We sell to joiners, sign makers and school workshops, and many of them ask for a small CNC router that stands on a bench.
We need a benchtop gantry router that we can build ourselves in small lots.

1. Working area 600 x 600 mm, with 200 mm of working height. The table carries 100 kg.
2. Boards of the full working width, 50 mm thick and up to 1,500 mm long, must feed through from the front and be cut in stages.
3. Spindle of 2.2 kW at 18,000 rpm for the customers' ER25 collets and cutters of up to 0.5 kg. Full torque on a 6 mm cutter gives 400 N of side load.
4. Rapid travel of 4,000 mm/min on every axis.
5. A test piece over the full area must be true to 0.2 mm.
6. Bench space, with every axis anywhere in its travel: 1,250 mm wide, 1,400 mm deep, 1,400 mm high. Mass up to 300 kg.
7. Work is held with the customers' M8 clamp screws and nuts on 24 mm washers.
8. It runs indoors among wood dust, plastic swarf and some aluminium chips.
9. If power fails, the cutter must not sink into the work.
10. Supply is 230 V, single phase. The control cabinet is a separate order and stands apart; its leads plug in at the front right. A motor or the spindle must be exchangeable without rewiring.
11. Sixty machines a year, at a build cost of up to 8,000 euros each.
12. The maker is a general machine builder with milling, turning, welding, sheet-metal work, sawing, painting and 3D printing. Its suppliers offer castings, forgings, extrusions, grinding, moulding and standard machine parts.

**Design reasoning**

**1. What 400 N at the cutter asks of the frame**

The spindle gives 1.17 N m, and 1.17 / 0.003 m = 390 N on a 6 mm cutter. I design for 400 N in any horizontal direction. The worst place is the bottom of the stroke, where the tip is 466 mm below the middle of the cross rails. The other loads are 1,000 N on the table and the weight of the moving parts, which I estimate at 160 kg for the whole bridge, 54 kg for head and slide, and 18 kg for the slide with its spindle.

**2. Long boards keep the table still**

A moving table would sweep a 1,500 mm board through 2,100 mm of room. So the table stands still and the bridge travels. The table has lips only at its sides, 642 mm apart inside, and is open at both ends.

The table is 652 x 995 mm, of 5 mm steel, and top, lips and end walls are one folded sheet. Tubes of 40 x 40 x 3 run under its edges. With them I is about 0.93 million mm4, and 1,000 N at mid-span gives 1,000 x 985³ / (48 x 210,000 x 0.93 million) = 0.1 mm. Sixteen slots have a 10 mm neck for M8 and 30 mm ends that let a 24 mm washer through.

**3. The bridge closes under the table**

Rails beside the table would lie in the chips, and two untied uprights would each need a screw. Instead a folded crossmember runs under the table and joins the uprights. One central 25 x 10 screw drives it, which saves a screw and a motor.

The price is racking. A cut 300 mm off centre gives 400 x 0.3 = 120 N m. With carriages 197 mm apart on two rails, that is 120 / 0.197 / 2 = 305 N on each, against a rating of 17.8 kN.

**4. Two tubes with the screw between them**

One 160 mm tube on edge would put the cross rails at most 124 mm apart. Two tubes of 160 x 80 x 6, one above the other, put them 237 mm apart and leave a recess for the screw. The cutting moment is 400 x 0.466 = 186 N m. A cut fore and aft then puts (186 / 0.237 + 200) / 2, or about 500 N, on a lower carriage. A sideways cut, with the carriages 150 mm apart on each rail, gives 400 x 0.446 / 0.15 / 2, or about 600 N up or down.

The cross screw has a bearing pair at its left end. At the right the coupling and the motor's shaft carry it, which saves a bearing. Even with that end free, it would whirl at about 1,280 rpm, and rapid travel needs 400.

**5. A slide that is stiff but light**

The tip hangs 350 mm below the lower carriages, which are 190 mm from the upper ones. A plain 20 mm aluminium plate would give about 0.9 mm under 400 N. A solid plate of equal stiffness to the chosen section would be 56 mm thick and weigh about 16 kg.

I screw two ribs of 12 x 70 to a 20 mm plate, so I = 3.3 million mm4. The slide then gives 400 x 350² x 540 / (3 x 69,000 x 3.3 million) = 0.04 mm. The ribs taper at the foot, so I allow 0.05.

The vertical screw is 16 x 5. The 180 N of slide and spindle turn it back with 180 x 5 x 0.9 / 2π = 130 N mm. A 10 mm lead would double that. I estimate that motor detent and seal drag hold 350 N at the nut. But hands go under those 18 kg at every cutter change, and an estimate isn't enough for that. So a spring-applied brake of 2 N m sits on the vertical motor and holds 2,000 x 2π / (5 x 0.9) = 2,790 N at the nut. It is open while the drives have power, so cutters are changed with the stop button pressed, which closes it and cuts off the spindle. It makes the hood 40 mm higher. The spindle's thermal switch shares the limit switches' 24 V core, and the core that this frees feeds the brake, so no plug needs more poles.

**6. Steppers are enough**

Servos would add encoders and dearer drives. A NEMA 34 stepper of 4.5 N m gives about 94 W at speed on 48 V, so thrust at 4,000 mm/min is 0.9 x 94 / 0.0667 = 1,270 N.

| Axis | Needs | Has at rapid speed | At stall |
|---|---|---|---|
| Fore and aft | 400 N cut + 160 N to gain 1 m/s² | 1,270 N | 2,540 N |
| Across | 400 + 54 N | 1,270 N | 2,540 N |
| Vertical | 400 + 18 N, and 180 N of weight | 1,270 N | 5,090 N |

Seal drag comes on top and is to be measured. So does spinning up the drives: the lower screw alone acts like 3.3 / 2 x (2π x 12.5 / 10)² = 100 kg, or 100 N more, and the rotors' inertia is still to be added. All motors drive directly through jaw couplings. Switches answer 4 mm before the rubber buffers. On every axis steel stops end the squeeze after 2 mm, as rubber alone would go on yielding to a stalling motor.

**7. Straight rails on folded and welded steel**

A cast frame would need patterns, which sixty machines a year pay for slowly. Folded sheet and sawn tube need no tooling, but they aren't straight. So 6 mm flat bars are welded to the tubes and milled to 3 mm, which takes out a bow of up to 1.5 mm. Both bars of the beam are milled in one run, so they lie in one plane.

The sheet joints stay adjustable. The bearing and motor holes of the two long screws have play, so each is set parallel to its rails. Slotted brackets let the bridge be squared.

**8. Chips, cables and exchange**

The fore-and-aft rails and screw lie under the table, and no slot is above them. Two folded guards cover the cross screw, with a 47 mm gap for the nut's arm. A hood covers the head. Carriages and nuts rely on their wipers; bellows would cost money and stroke.

Three drag chains have a bend radius of 60 mm, 7.5 times the thickest cable. Five sockets stand at the front right. Motors and spindle have keyed plugs, and the brake's lead plugs into the strip in the head box.

Cutter and bridge are within reach, also for pupils, so protection is missed. They need a guard whose doors are locked whenever spindle or feed moves, as the spindle coasts after a stop, and whose openings close on a long board. Its frame, doors, locks and openings have to be worked out within the 136 mm of width, 165 mm of depth, 130 mm of height and 38 kg that are left.

**Making**

- Sheet parts: laser-cut, folded, painted; the runner shims are blackened. Clamped faces of shoes and brackets stay bare.
- Runners, beam tubes and the table's ribs: sawn; the rail threads are cut after welding.
- Head plate: 15 mm steel, faced to 12 and grooved for the bars under the vertical rails.
- Bearing and nut housings, slide and ribs: milled aluminium.
- Spacers: turned. Caps: laser-cut.
- Bought: six rails, twelve carriages, three ball screws, three steppers, a brake, couplings, spindle, four switches, chains, sockets, feet and a roller stand.

**Assembly and service**

1. Weld, mill the pads, coat.
2. Fit the lower rails, carriages and crossmember.
3. Lower the table over them. Shim the rear gap, so the screws don't pull the end walls out of square.
4. Fit the lower screw and run the nut to each end before tightening its supports. Fit the motor, chain and sockets.
5. Set up uprights and beam, and square them.
6. Fit the cross screw, guards and rails, then head plate, vertical rails and drive, slide and spindle.
7. Lay cables, set switches, fit covers, cut a test piece.

Grease nipples serve every carriage and nut.

**Check against the brief**

1. Area and height: met, 600 x 600 x 200 mm above a 10 mm spoil board. The area starts 2 mm ahead of the table's front face, so its first 12 mm lies over the bend and the spoil board must bridge it. Table load: met, with about 0.1 mm of sag lengthwise; a load in the middle also bends the cross ribs. One rib with the 73 mm of plate between the slots has I of about 45,000 mm4, and alone would give 1,000 x 584³ / (48 x 210,000 x 45,000) = 0.44 mm. What its neighbours take off that is to be measured.
2. Long boards: they pass, with over 200 mm clear under the beam, but holding them is missed. At 600 mm wide they cover every slot, so clamps grip only past their ends. Fed through, at most 909 mm from the rear end and 510 mm from the front end can be cut, 1,419 of 1,500 mm. Clamps that grip from the table's lips must be designed before release. A 1,500 mm board starts with its middle 150 mm ahead of the table and would tip off when unclamped, so a roller stand comes with each machine and carries the board's front end. It stands on the floor, with its roller level with the spoil board, 295 mm above the bench; a stand that reaches 1,200 mm suits benches up to 900 mm high.
3. Spindle, collets and cutter: met, with 2.2 kW at 18,000 rpm and ER25 as bought; a 0.5 kg cutter adds 5 N to the 180 N. Stiffness of the whole frame under 400 N: to be worked out for crossmember, uprights and beam, then tested; only the slide's 0.05 mm is worked out.
4. Rapid travel: met by thrust; lost steps to be tested, because the motors run without encoders.
5. Test piece within 0.2 mm: to be tested. The C7 screws use up about half of it, and the screws are aligned by hand.
6. Space: met without the guard, 1,114 mm wide and 1,270 high. The depth swept is about 1,235 mm, because the hood passes over the front edge. Mass: about 262 kg without the guard, which leaves it 38 kg. Space and mass are to be checked again with it drawn in.
7. M8 clamps: met where the work leaves slots free, with 10 mm necks and 30 mm ends for the 24 mm washers; missed for the boards of point 2.
8. Dust: to be tested; wipers without bellows are the weak point.
9. Power failure: the closed brake holds 2,790 N against 180 N. How far the cutter sinks before it closes is to be tested; until then there are 350 N of estimated holding.
10. Sockets and exchange: met. The 230 V supply is left to the separate cabinet.
11. Volume: met, no piece needs its own tooling. Cost: not costed, so the 8,000 euros stay open until the parts are priced, before release. Steppers, one central screw, the missing far bearing and folded steel serve it.

The model that follows still lacks the guard and the lip clamps of point 2. It can't be released without them: hands reach the cutter and the moving bridge, and long boards aren't held well enough. The roller stand isn't drawn either, as it is bought and stands apart.

design.py (build123d, millimetres) builds the pieces and their assembly, and ends with product, the parts list, where each made piece names the folder of its shop programs. Its other words: bodies: what moves as one, the first standing still; joins: how the copies of a body hold; joints: a tree, each at 0 in the pose drawn; stops: copies that meet at the end of a range; couples: gears, screws, belts and cables; cables: drawn only; order: each copy with the way it comes from, and how far; show: about six seconds of the product at work; carries: the load of its use; yearly: how many are made in a year; spec: the ratings, loads, sizes and flows of such a product; drives: what moves each axis; tools: tool points with their payload; unit: two parts of one bought reducer or screw. Part 1 of 4:

FILE: design.py
"""Benchtop gantry router, 600 x 600 mm. x = 0 in the middle, y = 0 on the front wall, z = 0 on the floor."""
import math
from collections import defaultdict

from build123d import *


RIGHT, LEFT, BACK, FRONT, UP, DOWN = (1, 0, 0), (-1, 0, 0), (0, 1, 0), (0, -1, 0), (0, 0, 1), (0, 0, -1)
BOTH = (-1, 1)
LOW = (Align.CENTER, Align.CENTER, Align.MIN)
HIGH = (Align.CENTER, Align.CENTER, Align.MAX)

# Threads, screws and sheet
PITCH = {3: 0.5, 4: 0.7, 5: 0.8, 6: 1, 8: 1.25}
CLEAR = {3: 3.4, 4: 4.5, 5: 5.5, 6: 6.6, 8: 9, 12: 13.5}
CAP_HEAD = {3: (5.5, 2.5), 4: (7, 3), 5: (8.5, 4), 6: (10, 5), 8: (13, 6)}  # ISO 4762: head, key
COUNTERBORE = {6: 11, 8: 15}
WASHER = {5: (15, 1.2), 6: (18, 1.6), 8: (24, 2)}  # captive
NUT = {5: (8, 4.7), 6: (10, 5.2), 8: (13, 6.8), 12: (18, 10.8)}  # ISO 4032: across flats, height
THIN_NUT = {12: (18, 6)}  # ISO 4035, pitch 1
FLANGE_NUT = {4: (7, 4.6, 10, 0.8), 5: (8, 5, 11.8, 1), 6: (10, 6, 14.2, 1.1), 8: (13, 8, 17.9, 1.2)}  # DIN 6923: across flats, height, flange, its edge
LOCK_NUT = {12: (19, 7, 3), 20: (30, 11, 4)}  # pitch 1: square, height, set screw
COVER_HOLE, SETTING_HOLE = 6.6, 7.5  # for M5 and M6, with play for the scatter of folding and welding
COVER_T, TRAY_T, BRACKET_T, FRAME_T, CROSS_T, WEB_T, SHELF_T, PLATE_T = 1.5, 2, 4, 5, 6, 8, 10, 12
LEAD_IN = 0.5

# Profile rail 20 and its flanged carriage
RAIL_W, RAIL_H, RAIL_WAIST, RAIL_PITCH, RAIL_SINK = 20, 17.5, 14.6, 60, 8.5
GUIDE_H, CARRIAGE_GAP, CARRIAGE_L, CARRIAGE_BLOCK = 30, 4.6, 77.5, 50.5
CARRIAGE_W, CARRIAGE_BODY, CARRIAGE_FLANGE, NIPPLE_Z = 63, 42, 10, 23
CARRIAGE_HOLES = [(a * 20, b * 26.5) for a in BOTH for b in BOTH]  # along and across the rail
GUIDE_PLAY = 0.01
PAD_T, PAD_STOCK = 3, 6  # flat bar under the X and Y rails, milled down after welding; this takes out the tubes' bow of up to 1.5
ELBOW_S, ELBOW_AXIS, ELBOW_LEG, NIPPLE_THREAD, LONG_NIPPLE = 9, 5.5, 18, 5.5, 16.5

# NEMA 34 stepper and its jaw coupling
MOTOR_S, MOTOR_L, MOTOR_FRONT, MOTOR_REAR, MOTOR_CORNER = 86, 80, 9, 20, 6
MOTOR_PILOT, MOTOR_SHAFT, MOTOR_SHAFT_L = 73, 14, 37
MOTOR_SOCKET, PLUG_THREAD, PLUG_D, PLUG_AXIS, PLUG_L = 68, 12, 16, 22, 35  # its socket, behind its face, and the angled plug on it
MOTOR_LEAD = MOTOR_S / 2 + PLUG_AXIS
MOTOR_HOLES = [(a * 34.8, b * 34.8) for a in BOTH for b in BOTH]
PILOT_BORE, SETTING_BORE = MOTOR_PILOT + 0.3, MOTOR_PILOT + 1.5  # the wide one lets a screw be set parallel to its rails
BRAKE, BRAKE_FLANGE, BRAKE_BOLTS = (56, 40), (78, 5), 68  # on the back of the Z motor: diameter and height, and its bolt circle
COUPLING_D, COUPLING_L, HUB_L, SPIDER_T = 30, 35, 11, 10
KEY = {14: (5, 2, 12), 10: (3, 1.2, 10)}  # DIN 6885 A: width, height above the shaft, length
SCREW_END = MOTOR_SHAFT_L + COUPLING_L - 2 * HUB_L  # from the motor's face to the end of its ball screw

# Ball screws (diameter, lead), their nuts (body, flange, flats, flange thickness, length, bolt circle, screw) and bearings
BIG_SCREW, BIG_NUT = (25, 10), (40, 62, 48, 12, 85, 51, 6)
SMALL_SCREW, SMALL_NUT = (16, 5), (28, 48, 40, 10, 50, 38, 5)
NUT_ANGLES = (0, 45, 135, 180, 225, 315)
FLAT_PORT, ROUND_PORT = 270, 22.5  # bearing of the grease port in a nut's flange
BIG_BEARING, SMALL_BEARING, TAIL_BEARING = (20, 42, 12), (12, 28, 8), (10, 26, 8)  # 7004 and 6004, 7001, 6000
HOUSING_T, HOUSING_SPIGOT, HOUSING_LIP = 24, 4, 36  # fixed bearing of X and Y
NIP = 0.5  # a pair of bearings stands proud of its seat, so that the cap clamps the outer rings
SHOULDER = HOUSING_SPIGOT + NIP
BIG_CAP, SMALL_CAP = (66, 36, 6, 54, 5), (46, 23, 5, 37, 4)  # outside, bore, thickness, bolt circle, screw
BIG_SPACER, SMALL_SPACER = (26, 20.1, 6.5), (16, 12.1, 6)
CIRCLIP = {20: (19, 1.3, 1.2, 4, 2.6, 2, 4, 3.6), 10: (9.6, 1.1, 1, 3.3, 1.8, 1.5, 3, 2.4)}  # DIN 471: groove, its width, thickness, lug, back, plier hole, lug width, gap
NUT_HOUSING_L = 50

# Hard stops end the buffers' squeeze: on X 4 before the cutter would meet a screw in the table's lip, and on Z 3 above the table.
WORK, Y_OVERRUN, X_OVERRUN, Z_OVERRUN, BRAKING = 600, 9, 6, 5, 4
Z_WORK = 240  # 200 of working height, down to a spoil board of 10, and 40 to park the cutter; the collet nut stays 6 above the lips
BUFFER_D, BUFFER_H, BUFFER_STUD, SQUEEZE = 20, 20, 10, 2
SWITCH_D, SWITCH_L, SWITCH_GAP, SWITCH_LEAD = 12, 70, 2, 3  # inductive, 4 mm range; it answers SWITCH_LEAD before an edge reaches its axis
Y_SWITCH_L = 40  # it passes under the screws of the work clamps
DOG_BEYOND = CAP_HEAD[6][0] / 2 + SWITCH_LEAD - BRAKING  # from the switch, at a buffer, to the middle of its dog
HEAD_X, Y_TO_REAR, X_TRAVEL = -127, 25, WORK / 2 + X_OVERRUN
Y_RANGE = (Y_TO_REAR - WORK - 2 * Y_OVERRUN, Y_TO_REAR)
X_RANGE = (-X_TRAVEL - HEAD_X, X_TRAVEL - HEAD_X)
Z_RANGE = (-Z_WORK - Z_OVERRUN, Z_OVERRUN)

# Table: top, lips and end walls are one folded sheet
TABLE_W, TABLE_L, TABLE_Z = 652, 995, 285
LIP_H, LIP_L, LIP_R, LIP_SLOT_Z = 42, 965, 20, 312
LIP_SLOTS = ((264.5, 46), (369.5, 34))  # from the table's middle, length
LIP_SCREWS = (218, 864)
WALL_W, WALL_Z, WALL_R = 894, 90, 100
SLOT_PITCH, SLOT_COUNT, SLOT_L, SLOT_NECK, SLOT_END = (168, 223), 4, 120, 10, 30
UNDER_TABLE = TABLE_Z - FRAME_T
EDGE_RIB, EDGE_RIB_X, EDGE_RIB_L = (40, 40, 3, 5), 292, 965  # tube: width, height, wall, corner
CROSS_RIB, END_RIB_Y = (40, 20, 3, 5), 67
CROSS_RIB_L = 2 * EDGE_RIB_X - EDGE_RIB[0]
CROSS_RIB_YS = (END_RIB_Y, *[TABLE_L / 2 + k * SLOT_PITCH[1] for k in (-1, 0, 1)], TABLE_L - END_RIB_Y)
FOOT_X, FOOT_Y, FOOT_D, FOOT_H, FOOT_PAD = 348, 30, 78, 116, (58, 8)
FOOT_PLATE_X, FOOT_PLATE_D, TRAY_SCREW_XS = 329, 44, (408, 432)
FOOT_TOP, FRAME_EARTH_XS = WALL_Z + CROSS_T, (366, 378, 390)  # earth screws
BOX_W, BOX_H, BOX_RIM, BOX_EAR, BOX_DEPTHS = 97, 98, 24, 25, (53, 103)
BOX_SCREWS = [(a * 63, b * 25) for a in BOTH for b in BOTH]
CLAMP_W, CLAMP_ANGLE, CLAMP_COUNT = 42, 32, 5
SHORT_CLAMP, LONG_CLAMP = (63, 50, 122, (151, 177)), (85, 66, 105, (142, 179))  # flat, crank, y of its end, y of its screws
CLAMP_SCREW_L = 80  # takes 46 of board and work under five leaves, and 62 under one

# Y axis
RUNNER, RUNNER_X, RUNNER_Z = (80, 80, 6, 8), 287, 117
SHIM_T = 2  # nominal; it is picked to fill the gap at the rear, so that the screws don't pull the folded walls out of square
RUNNER_L, RUNNER_TOP = TABLE_L - 2 * FRAME_T - SHIM_T, RUNNER_Z + RUNNER[1] / 2
RUNNER_Y = FRAME_T + RUNNER_L / 2
RUNNER_BOLT, RUNNER_BOLT_Z = 20, 118
PLUG_PLAY = 0.6  # the plug lies on the floor of the tube while it is tacked
PLUG_Z = RUNNER_Z - PLUG_PLAY / 2
Y_RAIL_L, Y_SCREW_Z = 940, 225
Y_BLOCK_W, Y_BLOCK_H, Y_BLOCK_T, HANGER_Z, HANGER_GAP = 106, 54, 20, 202, 46  # floating bearing
Y_BLOCK_BOLTS, Y_BLOCK_HOLE = [(s * 41, 12) for s in BOTH], 9  # a driver reaches them over the wings of the nut's housing; 1.5 of setting each way
HANGER_Y = CROSS_RIB_YS[-1] - CROSS_RIB[0] / 2 - WEB_T  # front face of the plate that carries it
Y_BUFFER_X, Y_STOP_X, Y_BUFFER_Z, Y_CABLE_Z = 150, 180, 174, Y_SCREW_Z - MOTOR_LEAD
CABLE_CLIP_XS, CABLE_CLIP_Z, CABLE_CLIP_D, CABLE_CLIP_SCREW = (90, 170), 118, 10, 11  # the Y motor's cable on the rear wall
Y_NUT_Y = 695  # front face of the nut's housing
Y_NUT_W, Y_NUT_CROWN, Y_NUT_WING, Y_NUT_TOP = 128, 66, 30, 27
Y_NUT_BOLTS = [(a * 52, b * 13) for a in BOTH for b in BOTH]

# Gantry
CROSS_W, CROSS_D, CROSS_H, CROSS_NOTCH = 884, 297, 33, (46, 17)
CROSS_Y = TABLE_L - FRAME_T - BUFFER_H - Y_RANGE[1] - CROSS_D / 2
CROSS_Z = RUNNER_TOP + PAD_T + GUIDE_H  # underside
CROSS_TOP, Y_CARRIAGE = CROSS_Z + CROSS_T, 98.5
STOP_POST_L = CROSS_Y - CROSS_D / 2 + Y_RANGE[0] - FRAME_T - BUFFER_H  # the front buffers stand on posts
SPARE_HOLES = ((366, 706), (366, 746), (402, 746))
Y_SWITCH_X, Y_LEAD_HOLE, GREASE_HOLE = 260, (328, 760), 24
Y_DOG_YS = (CROSS_Y + Y_RANGE[0] - DOG_BEYOND, CROSS_Y + Y_RANGE[1] + DOG_BEYOND)
POST_X, POST_Y, POST_W, POST_D, POST_RETURN, BEAM_Z = 339, 832, 100, 148, 30, 603
POST_H = BEAM_Z - CROSS_TOP
POST_SCREW_X, POST_HOLE_X, POST_SCREW_Z, POST_PORT_Z = 395, 375, 27, 330
SHOE_X, SHOE_Y = (POST_SCREW_X + POST_HOLE_X) / 2, POST_D / 2 - FRAME_T
SHOE_W, SHOE_LEG, SHOE_BOLT, SHOE_SLOT, CABLE_PORT = 44, 45, 38, 11, 30
NUT_PLATE_XS, NUT_PLATE_W = (215, 440), 100  # in the lower beam tube
SIDE_COVER_W, SIDE_SCREW_Y, SIDE_SCREW_Z, ARCH_W, ARCH_H = 136, 56, 52, 28, 48
SIGN_W, SIGN_H, SIGN_Z, SIGN_ARROW = 132, 56, 401, (16, 54, 15, 22, 11)  # arrow: tail, tip, head length, head, shaft
SIGN_SCREWS = [(a * 55, b * 21) for a in BOTH for b in BOTH]
TAB_W, TAB_SLOT = 50, 27
FOOT_BRACKET_X, FOOT_LEG, POST_LEG = 429, (27, 100, (46, 76)), (45, 110, (65, 95))  # tab from, to, slots
GUSSET_Y, GUSSET_LEG = 61, (30, 124, (72, 108))
BEAM_TUBE, BEAM_L, BEAM_H, BEAM_FRONT = (160, 80, 6, 8), 900, 311, 742
BEAM_Y, BEAM_BACK, BEAM_TOP = BEAM_FRONT + BEAM_TUBE[0] / 2, BEAM_FRONT + BEAM_TUBE[0], BEAM_Z + BEAM_H
LOWER_TUBE_Z, UPPER_TUBE_Z, RECESS_Z = BEAM_Z + BEAM_TUBE[1] / 2, BEAM_TOP - BEAM_TUBE[1] / 2, BEAM_Z + BEAM_TUBE[1]
X_RAIL_L, X_RAIL_SPAN = 874, 237
X_MID = LOWER_TUBE_Z + X_RAIL_SPAN / 2
X_RAIL_ZS = (X_MID - X_RAIL_SPAN / 2, X_MID + X_RAIL_SPAN / 2)
X_SCREW_Y, X_SCREW_Z, X_DOG_Y, X_DOG_TOP = 792, 741, 755, 741
X_NUT_X, X_SWITCH_X = -24, 14  # the nut from the head's middle, and a switch to each side of it
X_DOG_XS = [X_NUT_X + s * (X_SWITCH_X + X_TRAVEL + DOG_BEYOND) for s in BOTH]
WEB_W, WEB_Y, X_BUFFER_Z, X_STOP = 48, 842, 728, (828, 752)
X_CABLE_HOLE, BEAM_EARTHS = (X_SCREW_Y + MOTOR_LEAD, X_SCREW_Z), ((848, 660), (866, 660))
WEB_XS = [X_NUT_X + s * (X_TRAVEL + NUT_HOUSING_L / 2 + BUFFER_H) for s in BOTH]
GUARD_L, GUARD_NOTCH, GUARD_EDGE, GUARD_CREASE, GUARD_SLOPE, GUARD_ANGLE, GUARD_GAP, GUARD_SCREW = 894, 7, 105, 78, 28, 27, 47, 90
BEAM_SCREW_XS = (-342, -114, 114, 342)
TOP_COVER_Y, TOP_SCREW_Y = 750, 772
BEAM_COVER_L, BACK_COVER_Z, BACK_SCREW_Z, BACK_PORT_Z, BACK_PORT_W = 888, 615, 650, 790, 44
END_W, END_D, END_H, END_Y, END_RIM = 102, 230, 337, 829, 26
END_FLANGE, END_FLANGE_TOP, END_FLANGE_SIDE, END_SCREW_X, END_SCREW_Z = 37, 174, 293, 474, 101
END_X = BEAM_L / 2 + FRAME_T  # outer face of the beam's end plates

# Head: sizes across are from its middle
HOOD_W, HOOD_D, HOOD_H, HOOD_Y, HOOD_Z, HOOD_CORNER = 230, 240, 693, 463, 577, 12
HOOD_SCREW_Y, HOOD_SCREW_ZS = 680, (760, 1015, 1180)
ARROW_Z, ARROW, BACKING_Z, BACKING_SCREW = 805, (0, 56, 16, 30, 9), 784, (80, 90)
HEAD_BOX_Z, HEAD_BOX_Y, STANDOFF_L, STANDOFF_THREAD = 974, 704, 85, 12
STANDOFFS = [(a * 100, z) for a in BOTH for z in (1050, 1145)]
PLATE_BACK = BEAM_FRONT - PAD_T - GUIDE_H
PLATE_FRONT = PLATE_BACK - PLATE_T
PLATE_W, PLATE_Z, PLATE_TOP, X_CARRIAGE = 226, 588, 1224, 75
NOTCH_W, NOTCH_R = 136, 6  # for the motor's shelf and the cables
TOOLING_D, TOOLING_SINK = 7, (12.5, 5)  # the plate is screwed down by these holes while it is milled, and hung by them to be coated
BACK_TOOLING, FRONT_TOOLING = [(0, z) for z in (615, 850, 1095)], [(0, z) for z in (650, 885, 1020)]  # sunk in that face
TONGUE_H, X_NUT_H, X_NUT_FRONT, X_NUT_BACK = 34, 64, 28, 60
TONGUE_SCREWS = [(a * 16, X_MID + b * 8) for a in BOTH for b in BOTH]
CLIP_L, CLIP_BASE, CLIP_LEG, CLIP_SCREW_X, CLIP_PITCH = 36, 26, 28, 95, 20

# Z axis and spindle
Z_RAIL_X, Z_RAIL_L, Z_RAIL_Z, BAR = 75, 540, 855, 20
GROOVE, GROOVE_W, GROOVE_R = 1, RAIL_W + 0.05, 6  # the bars under the rails stand in milled grooves
GROOVE_TOP = Z_RAIL_Z + Z_RAIL_L / 2 + GROOVE_R
Z_CARRIAGE_ZS = (885, 1075)
Z_SCREW_Y, SLIDE_BACK = PLATE_FRONT - 25, PLATE_FRONT - BAR - GUIDE_H
Z_BLOCK_W, Z_BLOCK_T, Z_BLOCK_NOSE, Z_BLOCK_BOLT, Z_BLOCK_SINK, Z_FIXED_Z = 84, 24, 23, 32, 16, 1030
Z_NUT_L, Z_NUT_BACK, Z_BUFFER_X = 40, 21, 35
Z_NUT_Z = Z_FIXED_Z - BUFFER_H - Z_RANGE[1] - Z_NUT_L  # underside of the nut's housing
Z_TAIL_Z = Z_NUT_Z - BUFFER_H + Z_RANGE[0] - Z_BLOCK_T
Z_NUT_BOLTS = [(a * 26, b * 11) for a in BOTH for b in BOTH]
SHELF_Z, SHELF_W, SHELF_D, SHELF_BOLT = 1130, 124, 92, 53
SLIDE_T, SLIDE_W, SLIDE_Z, SLIDE_TOP, SLIDE_GREASE_HOLE = 20, 220, 630, 1110, 20
SLIDE_FRONT = SLIDE_BACK - SLIDE_T
# With its two ribs the slide has I = 3.3e6 mm4, and gives 0.05 at the cutter under 400 N
Z_RIB_T, Z_RIB_X, Z_RIB_D, Z_RIB_TOE, Z_RIB_ZS = 12, 82, 70, 25, (640, 790, 1125)  # inner face; foot, full depth, top
Z_RIB_SCREW_ZS, Z_RIB_SINK = range(660, SLIDE_TOP, 72), 6.5
Z_RIB_SCREWS = [(s * (Z_RIB_X + Z_RIB_T / 2), z) for s in BOTH for z in Z_RIB_SCREW_ZS]
Z_SWITCH, Z_DOG_H = (-53, 1000), NUT[6][1] + 6  # the dogs stand out beyond the heads of the carriages' screws
Z_DOG_ZS = [Z_SWITCH[1] + end + s * DOG_BEYOND for s, end in zip(BOTH, Z_RANGE)]
SPINDLE_Z, SPINDLE_AXIS, SPINDLE_BODY, SPINDLE_FOOT = 580, 45, (93, 82, 55, 255), (130, 10)  # body: width, depth, from, to
SPINDLE_BOLTS = [(a * 56, z) for a in BOTH for z in (80, 145, 210)]
SPINDLE_Y = SLIDE_FRONT - SPINDLE_AXIS
SPINDLE_SOCKET = (0, SPINDLE_AXIS - SPINDLE_BODY[1] - 19, SPINDLE_BODY[3] + 10)
SPINDLE_PLUG_THREAD, SPINDLE_PLUG_D, SPINDLE_PLUG_L = 23, 28, 60
CUTTER_D, CUTTER_L, CUTTER_OUT = 6, 75, 45
COLLET_CONE = [(12.5, 9), (8.7, 36)]  # ER25, 8 degrees a side
STRIP_Z, STRIP_POLES, STRIP_PITCH, STRIP_SCREW = 1065, 12, 8, 32
SWITCH_LEAD_X, SWITCH_LEAD_ZS = 54, (765, 1005)
HEAD_PORTS = [(SWITCH_LEAD_X, z) for z in SWITCH_LEAD_ZS]

# Cable chains, trays and sockets
SPINDLE_CABLE, MOTOR_CABLE, SWITCH_CABLE, SWITCH_WIRE, EARTH_WIRE = 8, 6.5, 6, 4, 3.6
CHAIN_R = 7.5 * SPINDLE_CABLE  # what screened cable for drag chains asks
CHAIN_W, CHAIN_H, CHAIN_CHEEK, CHAIN_BAR, CHAIN_PITCH = 46, 22, 4, 2.2, 33
CHAIN_TONGUE, CHAIN_SCREW, CHAIN_END_L, CHAIN_END_W, CHAIN_END_T, CHAIN_END_PITCH = 18, 16, 40, 24, 5.5, 22
CHAIN_LOOP = 2 * CHAIN_R + CHAIN_H
Y_CHAIN_X, Y_CHAIN_FROM, Y_CHAIN_BEND, Y_CHAIN_END = 412, 525, 838, 800
Y_CHAIN_END_T = 12  # the loop passes under the nuts of the shoes
Y_CHAIN_TIER = 6  # its two thin cables lie this far inside the others, on flat dividers
X_CHAIN_Y, X_CHAIN_FROM, X_CHAIN_BEND = 976, 150, -240  # it passes behind the end covers
Z_CHAIN_Y = SLIDE_FRONT - Z_RIB_D + CHAIN_END_W / 2  # its end is flush with the rib's front, so the loop rolls clear of the Z switch's lead
Z_CHAIN_FROM, Z_CHAIN_BEND, Z_CHAIN_END = 1137, 962, Z_RIB_ZS[-1] - CHAIN_END_L / 2  # it hangs between the ribs
Z_CHAIN_X = CHAIN_LOOP + CHAIN_END_T - Z_RIB_X  # face of its bracket
Z_BRACKET_Z, Z_BRACKET_H, Z_BRACKET_FOOT, Z_BRACKET_SCREW = Z_CHAIN_FROM + CHAIN_TONGUE / 2, 30, 30, (20, 7)
TRAY_W, TRAY_LIP, TRAY_X, TRAY_FLOOR = 66, 18, 414, CROSS_Z - Y_CHAIN_END_T - CHAIN_LOOP
TRAY_YS, TRAY_HANGER_W, TRAY_EAR = (62, 940), 44, 15  # its ends turn up, and hang on the foot plates
TIE_YS, TIE_W, TIE_T, TIE_HEAD = (600, 840), 3.6, 1.2, (6.4, 6.2, 4.6)
TIED = (TRAY_X - (TRAY_W + MOTOR_CABLE) / 2, TRAY_FLOOR - TRAY_T + TRAY_LIP - MOTOR_CABLE / 2)  # the Y motor's cable, along the tray's inner lip
SHELF_TRAY_W, SHELF_TRAY_Z, SHELF_TRAY_XS = 102, 732, (-445, 370)
ARM_W, ARM_X, ARM_Z, ARM_LEG, ARM_SCREW, ARM_DROP_Y = 46, 10, 926, 42, (11, 30), 911.5
ARM_FOOT_Z = SHELF_TRAY_Z + CHAIN_LOOP + CHAIN_END_T
PANEL_X, PANEL_YS, PANEL_H, PANEL_SLOPE, PANEL_BASE = 390, (70, 186), 90, 28, 46
PANEL_SCREWS = [(420, y) for y in (109, 147)]
SOCKETS = [(100, 106), (140, 106), (90, 70), (128, 70), (166, 70)]  # spindle, switches, Z, X and Y motors
SOCKET_D, SOCKET_PINS, SOCKET_BACK = 20, 10, 18
LEAD_HOLE, MOTOR_HOLE, LUG_T, LUG_L = 14, 20, 0.8, 16
HEAD_EARTHS, HOOD_EARTH, STUD_L = ((-45, 1100), (-92, 1095)), (-85, 640), 12


def at(x, y, z, up=UP, along=None):
    """A place whose z points along up, and whose x along along."""
    return Plane((x, y, z), x_dir=along or (RIGHT if up[0] == 0 else BACK), z_dir=up).location


def rail_holes(length):
    count = int((length - 14) // RAIL_PITCH) + 1
    return [(k - (count - 1) / 2) * RAIL_PITCH for k in range(count)]


def circle_of(diameter, angles=(45, 135, 225, 315)):
    return [(diameter / 2 * math.cos(math.radians(a)), diameter / 2 * math.sin(math.radians(a))) for a in angles]


def drill(d, depth, way, spots):
    """Holes that start at the spots and run along way. One of a screw's own diameter is tapped."""
    with Locations(*[at(*spot, way) for spot in spots]):
        Cylinder(d / 2, depth, align=LOW, mode=Mode.SUBTRACT)


def tap(d, depth, way, spots):
    """Blind threads, drilled three pitches deeper."""
    drill(d, depth, way, spots)
    drill(math.ceil(10 * (d - PITCH[d]) - 1e-6) / 10, depth + 3 * PITCH[d], way, spots)


def seat(d, depth, way, spot):
    """A bored seat with its lead-in."""
    drill(d, depth, way, [spot])
    with Locations(at(*spot, way)):
        Cone(d / 2 + LEAD_IN, d / 2, LEAD_IN, align=LOW, mode=Mode.SUBTRACT)


def slot(length, width, depth, way, along, spots):
    with BuildSketch(*[Plane(at(*spot, way, along)) for spot in spots]) as slots:
        SlotOverall(length, width)
    for face in slots.sketch.faces():
        extrude(face, amount=depth, dir=way, mode=Mode.SUBTRACT)


def outline(points, radii=None):
    """A face through the points; radii rounds the corners that it names by their numbers."""
    with BuildSketch(mode=Mode.PRIVATE) as shape:
        Polygon(*points, align=None)
        for k, radius in (radii or {}).items():
            fillet(shape.vertices().sort_by_distance((*points[k], 0))[0], radius)
    return shape.sketch


def plate(face, t, points, radii=None, mode=Mode.ADD):
    """A flat of thickness t that stands on the plane face."""
    extrude(face * outline(points, radii), amount=t, dir=face.z_dir, mode=mode)


def box(x0, x1, y0, y1):
    return [(x0, y0), (x1, y0), (x1, y1), (x0, y1)]


def corners(radius, which=(0, 1, 2, 3)):
    return dict.fromkeys(which, radius)


def bend_radius(t):
    return t if t < 6 else 8


def knee(t, angle=90):
    """From a bend's outer corner to where the flat ends."""
    return (bend_radius(t) + t) * math.tan(math.radians(angle / 2))


def fold(face, t, middle, toward, width, angle=90):
    """Adds a bend to the edge of a flat, which looks toward that bearing; up is positive. Gives the plane of the next flat, its y away from the bend."""
    out = face.x_dir * math.cos(math.radians(toward)) + face.y_dir * math.sin(math.radians(toward))
    edge = Plane(face.from_local_coords((*middle, 0)), x_dir=out.cross(face.z_dir), z_dir=face.z_dir)
    height = t + bend_radius(t) if angle > 0 else -bend_radius(t)
    hinge = Axis(edge.from_local_coords((0, 0, height)), edge.x_dir * math.copysign(1, angle))
    section = Wire.make_polygon([edge.from_local_coords((x, 0, z)) for x, z in box(-width / 2, width / 2, 0, t)])
    revolve(Face(section), hinge, abs(angle))
    return Plane(edge.location * Pos(0, 0, height) * Rot(angle, 0, 0) * Pos(0, 0, -height))


def flange(face, t, middle, toward, width, length, angle=90, corner=0, mitres=(0, 0)):
    """A bend and the flat beyond it, with round or mitred corners."""
    wall = fold(face, t, middle, toward, width, angle)
    points = [(-width / 2, 0), (width / 2, 0), (width / 2 - mitres[1] * length, length), (mitres[0] * length - width / 2, length)]
    plate(wall, t, points, corners(corner, (2, 3)) if corner else None)
    return wall


def tube(section, length, plane):
    width, height, wall, corner = section
    with BuildSketch(plane) as ring:
        RectangleRounded(width, height, corner)
        RectangleRounded(width - 2 * wall, height - 2 * wall, corner - wall, mode=Mode.SUBTRACT)
    extrude(ring.sketch, amount=length / 2, both=True)


def arrow(middle, bearing, tail, tip, head_l, head_w, shaft):
    half = [(tail, shaft / 2), (tip - head_l, shaft / 2), (tip - head_l, head_w / 2)]
    points = [*[(x, -y) for x, y in half], (tip, 0), *half[::-1]]
    plate(Plane(Location((*middle, 0), bearing)), COVER_T, points, mode=Mode.SUBTRACT)


def turned(profile):
    """Revolves (radius, z) points about z."""
    revolve(Plane.XZ * outline(profile), Axis.Z)


def ring(outside, bore, length, edge=0):
    with BuildPart() as piece:
        Cylinder(outside / 2, length, align=LOW)
        Hole(bore / 2)
        if edge:
            chamfer(piece.edges().filter_by(GeomType.CIRCLE).filter_by(lambda e: e.radius > outside / 2 - 0.01), edge)
    return piece.part


# Base

def make_table():
    t, k = FRAME_T, knee(FRAME_T)
    half_w, half_l, drop = TABLE_W / 2 - k, TABLE_L / 2 - k, TABLE_Z - k - WALL_Z
    screw_z = Y_SCREW_Z - UNDER_TABLE
    with BuildPart() as table:
        with BuildSketch():
            Rectangle(2 * half_w, 2 * half_l)
            with GridLocations(*SLOT_PITCH, SLOT_COUNT, SLOT_COUNT):
                Rectangle(SLOT_NECK, SLOT_L, mode=Mode.SUBTRACT)
                with GridLocations(1, SLOT_L, 1, 2):
                    Circle(SLOT_END / 2, mode=Mode.SUBTRACT)
        extrude(amount=t)
        for s in BOTH:
            flange(Plane.XY, t, (s * half_w, 0), 90 - 90 * s, LIP_L, LIP_H + t - k, corner=LIP_R)
            for y, length in LIP_SLOTS:
                slot(length, 8, t, (-s, 0, 0), BACK, [(s * TABLE_W / 2, e * y, LIP_SLOT_Z - UNDER_TABLE) for e in BOTH])
            wall = fold(Plane.XY, t, (0, s * half_l), 90 * s, 2 * half_w, -90)
            plate(wall, t, box(-WALL_W / 2, WALL_W / 2, 0, drop), corners(WALL_R, (0, 1)))
            y, inward = s * TABLE_L / 2, (0, -s, 0)
            drill(SETTING_BORE, t, inward, [(0, y, screw_z)])
            drill(SETTING_HOLE, t, inward, [(u, y, screw_z + v) for u, v in MOTOR_HOLES])
            drill(5, t, inward, [(u, y, screw_z + v) for u, v in BOX_SCREWS])
            drill(CLEAR[8], t, inward, [(a * RUNNER_X + b * RUNNER_BOLT, y, RUNNER_BOLT_Z - UNDER_TABLE) for a in BOTH for b in BOTH])
        drill(MOTOR_HOLE, t, FRONT, [(0, TABLE_L / 2, Y_CABLE_Z - UNDER_TABLE)])
        drill(5, t, FRONT, [(x, TABLE_L / 2, CABLE_CLIP_Z - UNDER_TABLE) for x in CABLE_CLIP_XS])
    return table.part


def make_edge_rib():
    with BuildPart() as rib:
        tube(EDGE_RIB, EDGE_RIB_L, Plane.XZ)
    return rib.part


def make_cross_rib():
    with BuildPart() as rib:
        tube(CROSS_RIB, CROSS_RIB_L, Plane.YZ)
    return rib.part


def make_foot_plate():
    with BuildPart() as foot:
        plate(Plane.XY, CROSS_T, box(FOOT_PLATE_X - FOOT_X, WALL_W / 2 - FOOT_X, FRAME_T - FOOT_Y, FRAME_T + FOOT_PLATE_D - FOOT_Y), {2: 15})
        drill(CLEAR[12], CROSS_T, UP, [(0, 0, 0)])
        drill(6, CROSS_T, UP, [(x - FOOT_X, 0, 0) for x in TRAY_SCREW_XS])
        drill(5, CROSS_T, UP, [(x - FOOT_X, 0, 0) for x in FRAME_EARTH_XS])
    return foot.part


def make_runner():
    top, wall = RUNNER[1] / 2, RUNNER[2]
    with BuildPart() as runner:
        tube(RUNNER, RUNNER_L, Plane.XZ)
        drill(5, wall, DOWN, [(0, y, top) for y in rail_holes(Y_RAIL_L)])
        drill(6, wall + 1, DOWN, [(Y_SWITCH_X - RUNNER_X, y - RUNNER_Y, top) for y in Y_DOG_YS])
    return runner.part


def make_runner_shim():
    low, top = WALL_Z - RUNNER_BOLT_Z, RUNNER_TOP - RUNNER_BOLT_Z
    with BuildPart() as shim:
        plate(Plane.XY, SHIM_T, box(-RUNNER[0] / 2, RUNNER[0] / 2, low, top), corners(RUNNER[3]))
        drill(CLEAR[8], SHIM_T, UP, [(s * RUNNER_BOLT, 0, 0) for s in BOTH])
    return shim.part


def rail_strip(length, height):
    """Lies under a rail, whose screws pass through it."""
    with BuildPart() as strip:
        Box(length, RAIL_W, height, align=LOW)
        drill(CLEAR[5], height, UP, [(x, 0, 0) for x in rail_holes(length)])
    return strip.part


def make_y_rail_pad():
    return rail_strip(Y_RAIL_L, PAD_T)


def make_x_rail_pad():
    return rail_strip(X_RAIL_L, PAD_T)


def make_runner_plug():
    side = RUNNER[0] - 2 * RUNNER[2] - PLUG_PLAY
    with BuildPart() as plug:
        with BuildSketch() as square:
            Rectangle(side, side)
            chamfer(square.vertices(), 6)  # the open corners vent the tube
        extrude(amount=WEB_T)
        drill(8, WEB_T, UP, [(s * RUNNER_BOLT, RUNNER_BOLT_Z - PLUG_Z, 0) for s in BOTH])
    return plug.part


def folded_cover(width, height, side, rim, ends):
    """A channel whose three walls carry mitred rims at the ends named. Gives its two side walls."""
    t, k = COVER_T, knee(COVER_T)
    half_w, half_h, walls = width / 2 - k, height / 2 - k, []
    plate(Plane.XY, t, box(-half_w, half_w, -half_h, half_h))
    for e in ends:
        flange(Plane.XY, t, (0, e * half_h), 90 * e, 2 * half_w - 0.6, rim - k, mitres=(1, 1))
    for s in BOTH:
        walls.append(flange(Plane.XY, t, (s * half_w, 0), 90 - 90 * s, 2 * half_h, side))
        for e in ends:
            flange(walls[-1], t, (-s * e * half_h, side / 2 + 0.15), 90 + 90 * s * e, side - 0.3, rim - k, mitres=(s * e > 0, s * e < 0))
    return walls


def screw_end_cover(depth):
    side = depth - 2 * knee(COVER_T)
    with BuildPart() as cover:
        for wall in folded_cover(BOX_W, BOX_H, side, BOX_RIM, (1,)):
            flange(wall, COVER_T, (0, side), 90, BOX_H - 10, BOX_EAR, -90, corner=8)
        drill(COVER_HOLE, COVER_T, DOWN, [(x, y, depth) for x, y in BOX_SCREWS])
    return cover.part


def make_bearing_cover():
    return screw_end_cover(BOX_DEPTHS[0])


def make_motor_cover():
    return screw_end_cover(BOX_DEPTHS[1])


def work_clamp(flat, crank):
    """One leaf of a stack; the stack is screwed down over the edge of the work."""
    t = BRACKET_T
    with BuildPart() as clamp:
        plate(Plane.XY, t, box(-CLAMP_W / 2, CLAMP_W / 2, 0, flat), corners(5, (0, 1)))
        toe = flange(Plane.XY, t, (0, flat), 90, CLAMP_W, crank, CLAMP_ANGLE, corner=5)
        with Locations((0, 16, 0)):
            Cylinder(CLEAR[8] / 2, t, align=LOW, mode=Mode.SUBTRACT)
        plate(Plane.XY, 2 * t, box(-CLEAR[8] / 2, CLEAR[8] / 2, 16, flat + t + 1), mode=Mode.SUBTRACT)
        plate(toe, t, box(-CLEAR[8] / 2, CLEAR[8] / 2, 0, 16), mode=Mode.SUBTRACT)
        with Locations(toe.location * Pos(0, 16)):
            Cylinder(CLEAR[8] / 2, t, align=LOW, mode=Mode.SUBTRACT)
    return clamp.part


def make_short_clamp():
    return work_clamp(*SHORT_CLAMP[:2])


def make_long_clamp():
    return work_clamp(*LONG_CLAMP[:2])


def make_y_chain_tray():
    """It hangs low, so that the chain's full loop fits under the crossmember."""
    t, k = TRAY_T, knee(TRAY_T)
    half, front, rear, floor = TRAY_W / 2 - k, TRAY_YS[0] + k, TRAY_YS[1] - k, TRAY_FLOOR - t
    hanger_x, rise = sum(TRAY_SCREW_XS) / 2 - TRAY_X, FOOT_TOP + t - floor - 2 * k
    with BuildPart() as tray:
        plate(Plane.XY, t, box(-half, half, front, rear))
        for s, start in zip(BOTH, (front + k, PANEL_YS[1] + k)):  # the outer lip ends short of the sockets
            flange(Plane.XY, t, (s * half, (start + rear - k) / 2), 90 - 90 * s, rear - k - start, TRAY_LIP - k, corner=5)
        for s, end, screw in zip(BOTH, (front, rear), (FOOT_Y, TABLE_L - FOOT_Y)):
            wall = flange(Plane.XY, t, (hanger_x, end), 90 * s, TRAY_HANGER_W, rise)
            flange(wall, t, (0, rise), 90, TRAY_HANGER_W, abs(screw - end) - 2 * k + t + TRAY_EAR, -90, corner=5)
            drill(CLEAR[6], t, UP, [(x - TRAY_X, screw, FOOT_TOP - floor) for x in TRAY_SCREW_XS])
        drill(CLEAR[6], t, UP, [(x - TRAY_X, y, 0) for x, y in PANEL_SCREWS])
        drill(CLEAR[4], t, UP, [(Y_CHAIN_X - TRAY_X + s * CHAIN_SCREW, Y_CHAIN_FROM - CHAIN_TONGUE / 2, 0) for s in BOTH])
        slot(2 * TIE_W, t, t, RIGHT, BACK, [(-TRAY_W / 2, y, TRAY_LIP - MOTOR_CABLE - t / 2) for y in TIE_YS])
    return tray.part


def make_socket_panel():
    t, k, (y0, y1) = TRAY_T, knee(TRAY_T), PANEL_YS
    with BuildPart() as panel:
        plate(Plane.XY, t, [(y0, k), (y1, k), (y1, PANEL_H - PANEL_SLOPE), (y1 - PANEL_SLOPE, PANEL_H), (y0, PANEL_H)], corners(6, (2, 3, 4)))
        flange(Plane.XY, t, ((y0 + y1) / 2, k), 270, y1 - y0, PANEL_BASE - k, corner=4)
        drill(SOCKET_D + 0.2, t, UP, [(y, z - TRAY_FLOOR, 0) for y, z in SOCKETS])
        drill(CLEAR[6], t, BACK, [(y, 0, x - PANEL_X) for x, y in PANEL_SCREWS])
    return panel.part


# Screw drives

def make_bearing_hanger():
    """Welded to the last rib; the origin is on the Y screw."""
    half, low, top = Y_BLOCK_W / 2, HANGER_Z - Y_SCREW_Z, UNDER_TABLE - Y_SCREW_Z
    with BuildPart() as hanger:
        plate(Plane.XY, WEB_T, box(-half, half, low, top), corners(5, (0, 1)))
        slot(2 * HANGER_GAP, HANGER_GAP, WEB_T, UP, BACK, [(0, -HANGER_GAP / 2, 0)])
        drill(6, WEB_T, UP, [(x, y, 0) for x, y in Y_BLOCK_BOLTS])
    return hanger.part


def make_bearing_housing():
    """Takes the fixed bearings of X or Y. It has the face of a NEMA 34 motor, so both ends of an axis are cut alike."""
    with BuildPart() as housing:
        with BuildSketch() as square:
            Rectangle(MOTOR_S, MOTOR_S)
            chamfer(square.vertices(), MOTOR_CORNER)
        extrude(amount=HOUSING_T)
        Cylinder(MOTOR_PILOT / 2, HOUSING_SPIGOT, align=HIGH)
        chamfer(housing.faces().sort_by(Axis.Z)[0].edges(), LEAD_IN)
        seat(BIG_BEARING[1], 2 * BIG_BEARING[2] - NIP, UP, (0, 0, -HOUSING_SPIGOT))
        drill(HOUSING_LIP, HOUSING_T, UP, [(0, 0, 0)])
        drill(CLEAR[6], HOUSING_T, UP, [(x, y, 0) for x, y in MOTOR_HOLES])
        tap(BIG_CAP[4], 12, UP, [(x, y, -HOUSING_SPIGOT) for x, y in circle_of(BIG_CAP[3])])
    return housing.part


def bearing_cap(outside, bore, t, bolt_circle, screw):
    with BuildPart() as cap:
        Cylinder(outside / 2, t, align=LOW)
        Hole(bore / 2)
        drill(CLEAR[screw], t, UP, [(x, y, 0) for x, y in circle_of(bolt_circle)])
    return cap.part


def make_bearing_cap():
    return bearing_cap(*BIG_CAP)


def make_z_bearing_cap():
    return bearing_cap(*SMALL_CAP)


def make_bearing_spacer():
    return ring(*BIG_SPACER, edge=LEAD_IN)


def make_z_bearing_spacer():
    return ring(*SMALL_SPACER, edge=LEAD_IN)


def nut_seat(nut, length, turn=0):
    """The bore and the six threads that take a ball nut from z = 0."""
    seat(nut[0], length, UP, (0, 0, 0))
    tap(nut[6], 2 * nut[6] + 4, UP, [(x, y, 0) for x, y in circle_of(nut[5], [a + turn for a in NUT_ANGLES])])


def make_y_bearing_block():
    with BuildPart() as block:
        plate(Plane.XY, Y_BLOCK_T, box(-Y_BLOCK_W / 2, Y_BLOCK_W / 2, -Y_BLOCK_H / 2, Y_BLOCK_H / 2))
        seat(BIG_BEARING[1], Y_BLOCK_T, UP, (0, 0, 0))
        drill(Y_BLOCK_HOLE, Y_BLOCK_T, UP, [(x, y, 0) for x, y in Y_BLOCK_BOLTS])
    return block.part


def make_y_nut_housing():
    """Screwed on from under the crossmember, so it can be set with the table in place."""
    base = CROSS_TOP - Y_SCREW_Z
    right = [(Y_NUT_W / 2, base), (Y_NUT_W / 2, base + Y_NUT_WING), (Y_NUT_CROWN / 2, base + Y_NUT_WING), (Y_NUT_CROWN / 2, Y_NUT_TOP)]
    with BuildPart() as housing:
        plate(Plane.XY, NUT_HOUSING_L, right + [(-x, y) for x, y in right[::-1]], corners(6.5, (2, 5)))
        nut_seat(BIG_NUT, NUT_HOUSING_L)
        tap(8, 16, BACK, [(x, base, NUT_HOUSING_L / 2 + z) for x, z in Y_NUT_BOLTS])
    return housing.part


def make_x_nut_bracket():
    """Its tongue reaches between the guards to the head plate, and holds the two X switches."""
    tip, low, high, half = PLATE_BACK - X_SCREW_Y, X_MID - TONGUE_H / 2 - X_SCREW_Z, X_MID + TONGUE_H / 2 - X_SCREW_Z, X_NUT_H / 2
    with BuildPart() as bracket:
        points = [(tip, low), (-X_NUT_FRONT, low), (-X_NUT_FRONT, -half), (X_NUT_BACK, -half), (X_NUT_BACK, 0), (X_NUT_FRONT - 6, high), (tip, high)]
        plate(Plane.XY, NUT_HOUSING_L, points, {1: 6.5})
        nut_seat(BIG_NUT, NUT_HOUSING_L, 90)
        tap(6, 14, RIGHT, [(tip, z - X_SCREW_Z, NUT_HOUSING_L / 2 + x) for x, z in TONGUE_SCREWS])
        drill(SWITCH_D, TONGUE_H + 2, FRONT, [(X_DOG_Y - X_SCREW_Y, high, NUT_HOUSING_L / 2 + s * X_SWITCH_X) for s in BOTH])
    return bracket.part


def make_z_nut_housing():
    front = SLIDE_BACK - Z_SCREW_Y
    with BuildPart() as housing:
        plate(Plane.XY, Z_NUT_L, box(-Z_BLOCK_W / 2, Z_BLOCK_W / 2, front, Z_NUT_BACK))
        nut_seat(SMALL_NUT, Z_NUT_L)
        tap(6, BUFFER_STUD + 2, UP, [(s * Z_BUFFER_X, 0, 0) for s in BOTH])
        tap(6, BUFFER_STUD + 2, DOWN, [(s * Z_BUFFER_X, 0, Z_NUT_L) for s in BOTH])
        tap(6, 12, BACK, [(x, front, Z_NUT_L / 2 + z) for x, z in Z_NUT_BOLTS])
    return housing.part


def z_block():
    back = PLATE_FRONT - Z_SCREW_Y
    plate(Plane.XY, Z_BLOCK_T, box(-Z_BLOCK_W / 2, Z_BLOCK_W / 2, -Z_BLOCK_NOSE, back))
    spots = [(s * Z_BLOCK_BOLT, -Z_BLOCK_NOSE, Z_BLOCK_T / 2) for s in BOTH]
    drill(CLEAR[8], Z_BLOCK_NOSE + back, BACK, spots)
    drill(COUNTERBORE[8], Z_BLOCK_SINK, BACK, spots)


def make_z_fixed_block():
    with BuildPart() as block:
        z_block()
        seat(SMALL_BEARING[1], 2 * SMALL_BEARING[2] - NIP, DOWN, (0, 0, Z_BLOCK_T))
        drill(SMALL_CAP[1], Z_BLOCK_T, UP, [(0, 0, 0)])
        tap(SMALL_CAP[4], 9, DOWN, [(x, y, Z_BLOCK_T) for x, y in circle_of(SMALL_CAP[3])])
    return block.part


def make_z_floating_block():
    with BuildPart() as block:
        z_block()
        seat(TAIL_BEARING[1], Z_BLOCK_T, UP, (0, 0, 0))
    return block.part

# Gantry

def make_crossmember():
    t, k = CROSS_T, knee(CROSS_T)
    half_w, half_d, leg = CROSS_W / 2, CROSS_D / 2 - k, CROSS_H - k
    chain_gap = half_w - (Y_CHAIN_X - CHAIN_W / 2 - 7)
    top = lambda spots: [(x, y - CROSS_Y, 0) for x, y in spots]
    with BuildPart() as cross:
        plate(Plane.XY, t, box(-half_w, half_w, -half_d, half_d))
        flange(Plane.XY, t, (0, -half_d), 270, CROSS_W, leg, -90, corner=8)
        flange(Plane.XY, t, (-chain_gap / 2, half_d), 90, CROSS_W - chain_gap, leg, -90, corner=8)  # short of the cable chain
        for x0, x1 in ((-RUNNER_X - CROSS_NOTCH[0] / 2, -RUNNER_X + CROSS_NOTCH[0] / 2), (Y_SWITCH_X - 8, RUNNER_X + CROSS_NOTCH[0] / 2)):
            plate(Plane.XZ.offset(-CROSS_D / 2), CROSS_D, box(x0, x1, t - CROSS_H, t - CROSS_H + CROSS_NOTCH[1]), corners(4, (2, 3)), Mode.SUBTRACT)
        drill(CLEAR[6], t, UP, [(s * RUNNER_X + v, e * Y_CARRIAGE + u, 0) for s in BOTH for e in BOTH for u, v in CARRIAGE_HOLES])
        drill(CLEAR[8], t, UP, top([(x, Y_NUT_Y + NUT_HOUSING_L / 2 + y) for x, y in Y_NUT_BOLTS]))
        drill(CLEAR[8], t, UP, top([(s * SHOE_X, POST_Y + e * SHOE_BOLT) for s in BOTH for e in BOTH]))
        drill(CLEAR[8], t, UP, top([(s * (FOOT_BRACKET_X - TAB_SLOT), POST_Y - POST_D / 2 - FOOT_LEG[2][0]) for s in BOTH]))
        drill(CLEAR[8], t, UP, top([(s * x, y) for s in BOTH for x, y in SPARE_HOLES]))
        drill(CLEAR[4], t, UP, top([(Y_CHAIN_X, Y_CHAIN_END + e * CHAIN_END_PITCH / 2) for e in BOTH]))
        drill(SWITCH_D, t, UP, [(Y_SWITCH_X, 0, 0)])
        drill(LEAD_HOLE, t, UP, top([Y_LEAD_HOLE]))
        drill(GREASE_HOLE, t, UP, top([(0, Y_NUT_Y - BIG_NUT[3] / 2)]))
        for e in BOTH:
            drill(6, t, (0, -e, 0), [(s * x, e * CROSS_D / 2, Y_BUFFER_Z - CROSS_Z) for s in BOTH for x in (Y_BUFFER_X, Y_STOP_X)])
    return cross.part


def make_upright():
    """A lipped channel, open to the outside; x runs fore and aft, y up, z outward."""
    t, k = FRAME_T, knee(FRAME_T)
    half, side = POST_D / 2 - k, POST_W - 2 * k
    with BuildPart() as post:
        plate(Plane.XY, t, box(-half, half, 0, POST_H))
        for s in BOTH:
            wall = flange(Plane.XY, t, (s * half, POST_H / 2), 90 - 90 * s, POST_H, side)
            flange(wall, t, (0, side), 90, POST_H, POST_RETURN - k)
            x, inward = s * POST_D / 2, (-s, 0, 0)
            drill(CLEAR[8], t, inward, [(x, y, z - POST_X) for y in (POST_SCREW_Z, POST_H - POST_SCREW_Z) for z in (POST_SCREW_X, POST_HOLE_X)])
            drill(CLEAR[8], t, inward, [(x, y, FOOT_BRACKET_X - TAB_SLOT - POST_X) for y in POST_LEG[2]])
        drill(CLEAR[8], t, UP, [(s * (GUSSET_Y - TAB_SLOT), POST_H - y, 0) for s in BOTH for y in GUSSET_LEG[2]])
        drill(5, t, UP, [(x, SIGN_Z - CROSS_TOP + y, 0) for x, y in SIGN_SCREWS])
        drill(14, t, UP, [(0, POST_PORT_Z - CROSS_TOP, 0)])
        drill(5, t, DOWN, [(s * SIDE_SCREW_Y, y, POST_W) for s in BOTH for y in (SIDE_SCREW_Z, POST_H - SIDE_SCREW_Z)])
    return post.part


def make_shoe():
    """An angle inside each corner of an upright. It is pushed back on its slot while the upright goes over it, drawn to the wall, and then tightened."""
    t, k = FRAME_T, knee(FRAME_T)
    with BuildPart() as shoe:
        plate(Plane.XY, t, box(-SHOE_W / 2, SHOE_W / 2, k, SHOE_LEG), corners(6, (2, 3)))
        flange(Plane.XY, t, (0, k), 270, SHOE_W, SHOE_LEG - k, corner=6)
        drill(CLEAR[8], t, BACK, [(x - SHOE_X, 0, POST_SCREW_Z) for x in (POST_SCREW_X, POST_HOLE_X)])
        slot(SHOE_SLOT, CLEAR[8], t, UP, BACK, [(0, SHOE_Y - SHOE_BOLT, 0)])
    return shoe.part


def make_upright_cover():
    with BuildPart() as cover:
        plate(Plane.XY, COVER_T, box(-SIDE_COVER_W / 2, SIDE_COVER_W / 2, 1, POST_H - 1), corners(3))
        slot(2 * ARCH_H, ARCH_W, COVER_T, UP, BACK, [(0, 0, 0)])
        drill(COVER_HOLE, COVER_T, UP, [(s * SIDE_SCREW_Y, y, 0) for s in BOTH for y in (SIDE_SCREW_Z, POST_H - SIDE_SCREW_Z)])
    return cover.part


def make_direction_plate():
    with BuildPart() as sign:
        plate(Plane.XY, COVER_T, box(-SIGN_W / 2, SIGN_W / 2, -SIGN_H / 2, SIGN_H / 2), corners(6))
        for bearing in (0, 180):
            arrow((0, 0), bearing, *SIGN_ARROW)
        drill(CLEAR[5], COVER_T, UP, [(x, y, 0) for x, y in SIGN_SCREWS])
    return sign.part


def corner_bracket(x_leg, y_leg):
    """A web across a corner, with a tab on each leg; the slots let the gantry be squared.
    The clamped faces are bare. The screws take 15 N m, which presses a slot's edges with 360 MPa of the 490 that they bear."""
    t, k, (x0, x1, xs), (y0, y1, ys) = BRACKET_T, knee(BRACKET_T), x_leg, y_leg
    with BuildPart() as bracket:
        plate(Plane.XY, t, [(x0, k), (x1, k), (x1, k + 2), (k + 2, y1), (k, y1), (k, y0)])
        flange(Plane.XY, t, ((x0 + x1) / 2, k), 270, x1 - x0, TAB_W - k, corner=10)
        flange(Plane.XY, t, (k, (y0 + y1) / 2), 180, y1 - y0, TAB_W - k, corner=10)
        slot(18, CLEAR[8], t, BACK, UP, [(x, 0, TAB_SLOT) for x in xs])
        slot(18, CLEAR[8], t, RIGHT, UP, [(0, y, TAB_SLOT) for y in ys])
    return bracket.part


def make_right_foot_bracket():
    return corner_bracket(FOOT_LEG, POST_LEG)


def make_left_foot_bracket():
    return corner_bracket(POST_LEG, FOOT_LEG)


def make_gusset():
    return corner_bracket(GUSSET_LEG, GUSSET_LEG)


def beam_tube(rail_z, guard_z):
    front, wall = -BEAM_TUBE[0] / 2, BEAM_TUBE[2]
    tube(BEAM_TUBE, BEAM_L, Plane.YZ)
    drill(5, wall, BACK, [(x, front, rail_z) for x in rail_holes(X_RAIL_L)])
    drill(5, wall, BACK, [(x, front, guard_z) for x in BEAM_SCREW_XS])


def under_beam():
    """The screws of the shoes and gussets at the right end, from the middle of the upright's depth."""
    return [(SHOE_X, e * SHOE_BOLT) for e in BOTH] + [(POST_X - x, e * (GUSSET_Y - TAB_SLOT)) for e in BOTH for x in GUSSET_LEG[2]]


def make_lower_beam_tube():
    half, wall = BEAM_TUBE[1] / 2, BEAM_TUBE[2]
    with BuildPart() as beam:
        beam_tube(X_RAIL_ZS[0] - LOWER_TUBE_Z, X_MID - GUARD_SCREW - LOWER_TUBE_Z)
        drill(CLEAR[8], wall, UP, [(s * x, POST_Y + y - BEAM_Y, -half) for s in BOTH for x, y in under_beam()])
        drill(6, wall, DOWN, [(x, X_DOG_Y - BEAM_Y, half) for x in X_DOG_XS])
        drill(5, wall, FRONT, [(x, BEAM_BACK - BEAM_Y, BACK_SCREW_Z - LOWER_TUBE_Z) for x in BEAM_SCREW_XS])
        drill(CABLE_PORT, 2 * half, UP, [(SHOE_X, POST_Y - BEAM_Y, -half)])
    return beam.part


def make_nut_plate():
    """Tacked into the mouth of the lower tube, to give the M8 screws their depth of thread."""
    with BuildPart() as nut_plate:
        plate(Plane.XY, WEB_T, box(*NUT_PLATE_XS, -NUT_PLATE_W / 2, NUT_PLATE_W / 2), corners(6))
        drill(8, WEB_T, UP, [(x, y, 0) for x, y in under_beam()])
        drill(CABLE_PORT + 10, WEB_T, UP, [(SHOE_X, 0, 0)])
    return nut_plate.part


def make_beam_web():
    """Welded between the two tubes; it carries a buffer and a hard stop of X."""
    with BuildPart() as web:
        plate(Plane.XY, WEB_T, box(-WEB_W / 2, WEB_W / 2, 0, BEAM_H - 2 * BEAM_TUBE[1]))
        drill(6, WEB_T, UP, [(0, X_BUFFER_Z - RECESS_Z, 0), (X_STOP[0] - WEB_Y, X_STOP[1] - RECESS_Z, 0)])
    return web.part


def make_upper_beam_tube():
    with BuildPart() as beam:
        beam_tube(X_RAIL_ZS[1] - UPPER_TUBE_Z, X_MID + GUARD_SCREW - UPPER_TUBE_Z)
        drill(5, BEAM_TUBE[2], DOWN, [(x, TOP_SCREW_Y - BEAM_Y, BEAM_TUBE[1] / 2) for x in BEAM_SCREW_XS])
    return beam.part


def beam_end(hand):
    t, k = FRAME_T, knee(FRAME_T)
    half_d, half_h = END_D / 2 - COVER_T - 0.05, END_H / 2
    a, b, c, d = half_d - k, END_FLANGE_SIDE / 2, END_FLANGE_TOP / 2, half_h - k
    x, y = hand * (X_SCREW_Y - END_Y), X_SCREW_Z - X_MID
    with BuildPart() as end:
        plate(Plane.XY, t, [(a, -b), (a, b), (c, d), (-c, d), (-a, b), (-a, -b), (-c, -d), (c, -d)])
        for s in BOTH:
            flange(Plane.XY, t, (s * a, 0), 90 - 90 * s, END_FLANGE_SIDE, END_FLANGE - k, corner=6)
            flange(Plane.XY, t, (0, s * d), 90 * s, END_FLANGE_TOP, END_FLANGE - k, corner=6)
            drill(5, t, (-s, 0, 0), [(s * half_d, e * END_SCREW_Z, END_SCREW_X - BEAM_L / 2) for e in BOTH])
        drill(SETTING_BORE, t, UP, [(x, y, 0)])
        drill(SETTING_HOLE, t, UP, [(x + u, y + v, 0) for u, v in MOTOR_HOLES])
        drill(10, t, UP, [(hand * (BEAM_Y - END_Y), z - X_MID, 0) for z in (LOWER_TUBE_Z, UPPER_TUBE_Z)])  # vents of the tubes
        if hand > 0:
            drill(MOTOR_HOLE, t, UP, [(X_CABLE_HOLE[0] - END_Y, X_CABLE_HOLE[1] - X_MID, 0)])
            drill(5, t, UP, [(y - END_Y, z - X_MID, 0) for y, z in BEAM_EARTHS])
    return end.part


def make_right_beam_end():
    return beam_end(1)


def make_left_beam_end():
    return beam_end(-1)


def make_end_cover():
    with BuildPart() as cover:
        folded_cover(END_D, END_H, END_W - knee(COVER_T), END_RIM, BOTH)
        drill(COVER_HOLE, END_D, RIGHT, [(-END_D / 2, e * END_SCREW_Z, END_X + END_W - END_SCREW_X) for e in BOTH])
    return cover.part


def make_screw_guard():
    """y runs from the line of its screws toward the slot, z away from the beam."""
    t, k, turn = COVER_T, knee(COVER_T, GUARD_ANGLE), math.radians(GUARD_ANGLE)
    short, crease = GUARD_L - 2 * GUARD_NOTCH, GUARD_SCREW - GUARD_CREASE
    slope = GUARD_SLOPE - k - bend_radius(t) * math.tan(turn / 2)
    lip = GUARD_CREASE - GUARD_SLOPE * math.cos(turn) - GUARD_GAP / 2
    with BuildPart() as guard:
        plate(Plane.XY, t, box(-short / 2, short / 2, GUARD_SCREW - GUARD_EDGE, crease - k), corners(2, (0, 1)))
        ramp = flange(Plane.XY, t, (0, crease - k), 90, short, slope, GUARD_ANGLE)
        face = fold(ramp, t, (0, slope), 90, short, -GUARD_ANGLE)
        plate(face, t, box(-GUARD_L / 2, GUARD_L / 2, 0, lip), corners(2))
        drill(COVER_HOLE, t, UP, [(x, 0, 0) for x in BEAM_SCREW_XS])
    return guard.part


def make_beam_cover():
    """Lies on the beam and folds down its back; the origin is on the beam's upper rear corner."""
    t, r, length = COVER_T, bend_radius(COVER_T), BEAM_COVER_L
    with BuildPart() as cover:
        plate(Plane.XY, t, box(-length / 2, length / 2, TOP_COVER_Y - BEAM_BACK, -r), corners(3, (0, 1)))
        flange(Plane.XY, t, (0, -r), 90, length, BEAM_TOP - BACK_COVER_Z - r, -90, corner=3)
        drill(COVER_HOLE, t, UP, [(x, TOP_SCREW_Y - BEAM_BACK, 0) for x in BEAM_SCREW_XS])
        drill(COVER_HOLE, t, BACK, [(x, 0, BACK_SCREW_Z - BEAM_TOP) for x in BEAM_SCREW_XS])
        slot(length - 2 * SHOE_X + BACK_PORT_W, BACK_PORT_W, t, BACK, RIGHT, [(length / 2, 0, BACK_PORT_Z - BEAM_TOP)])  # open, so the cover comes off over the cables
    return cover.part
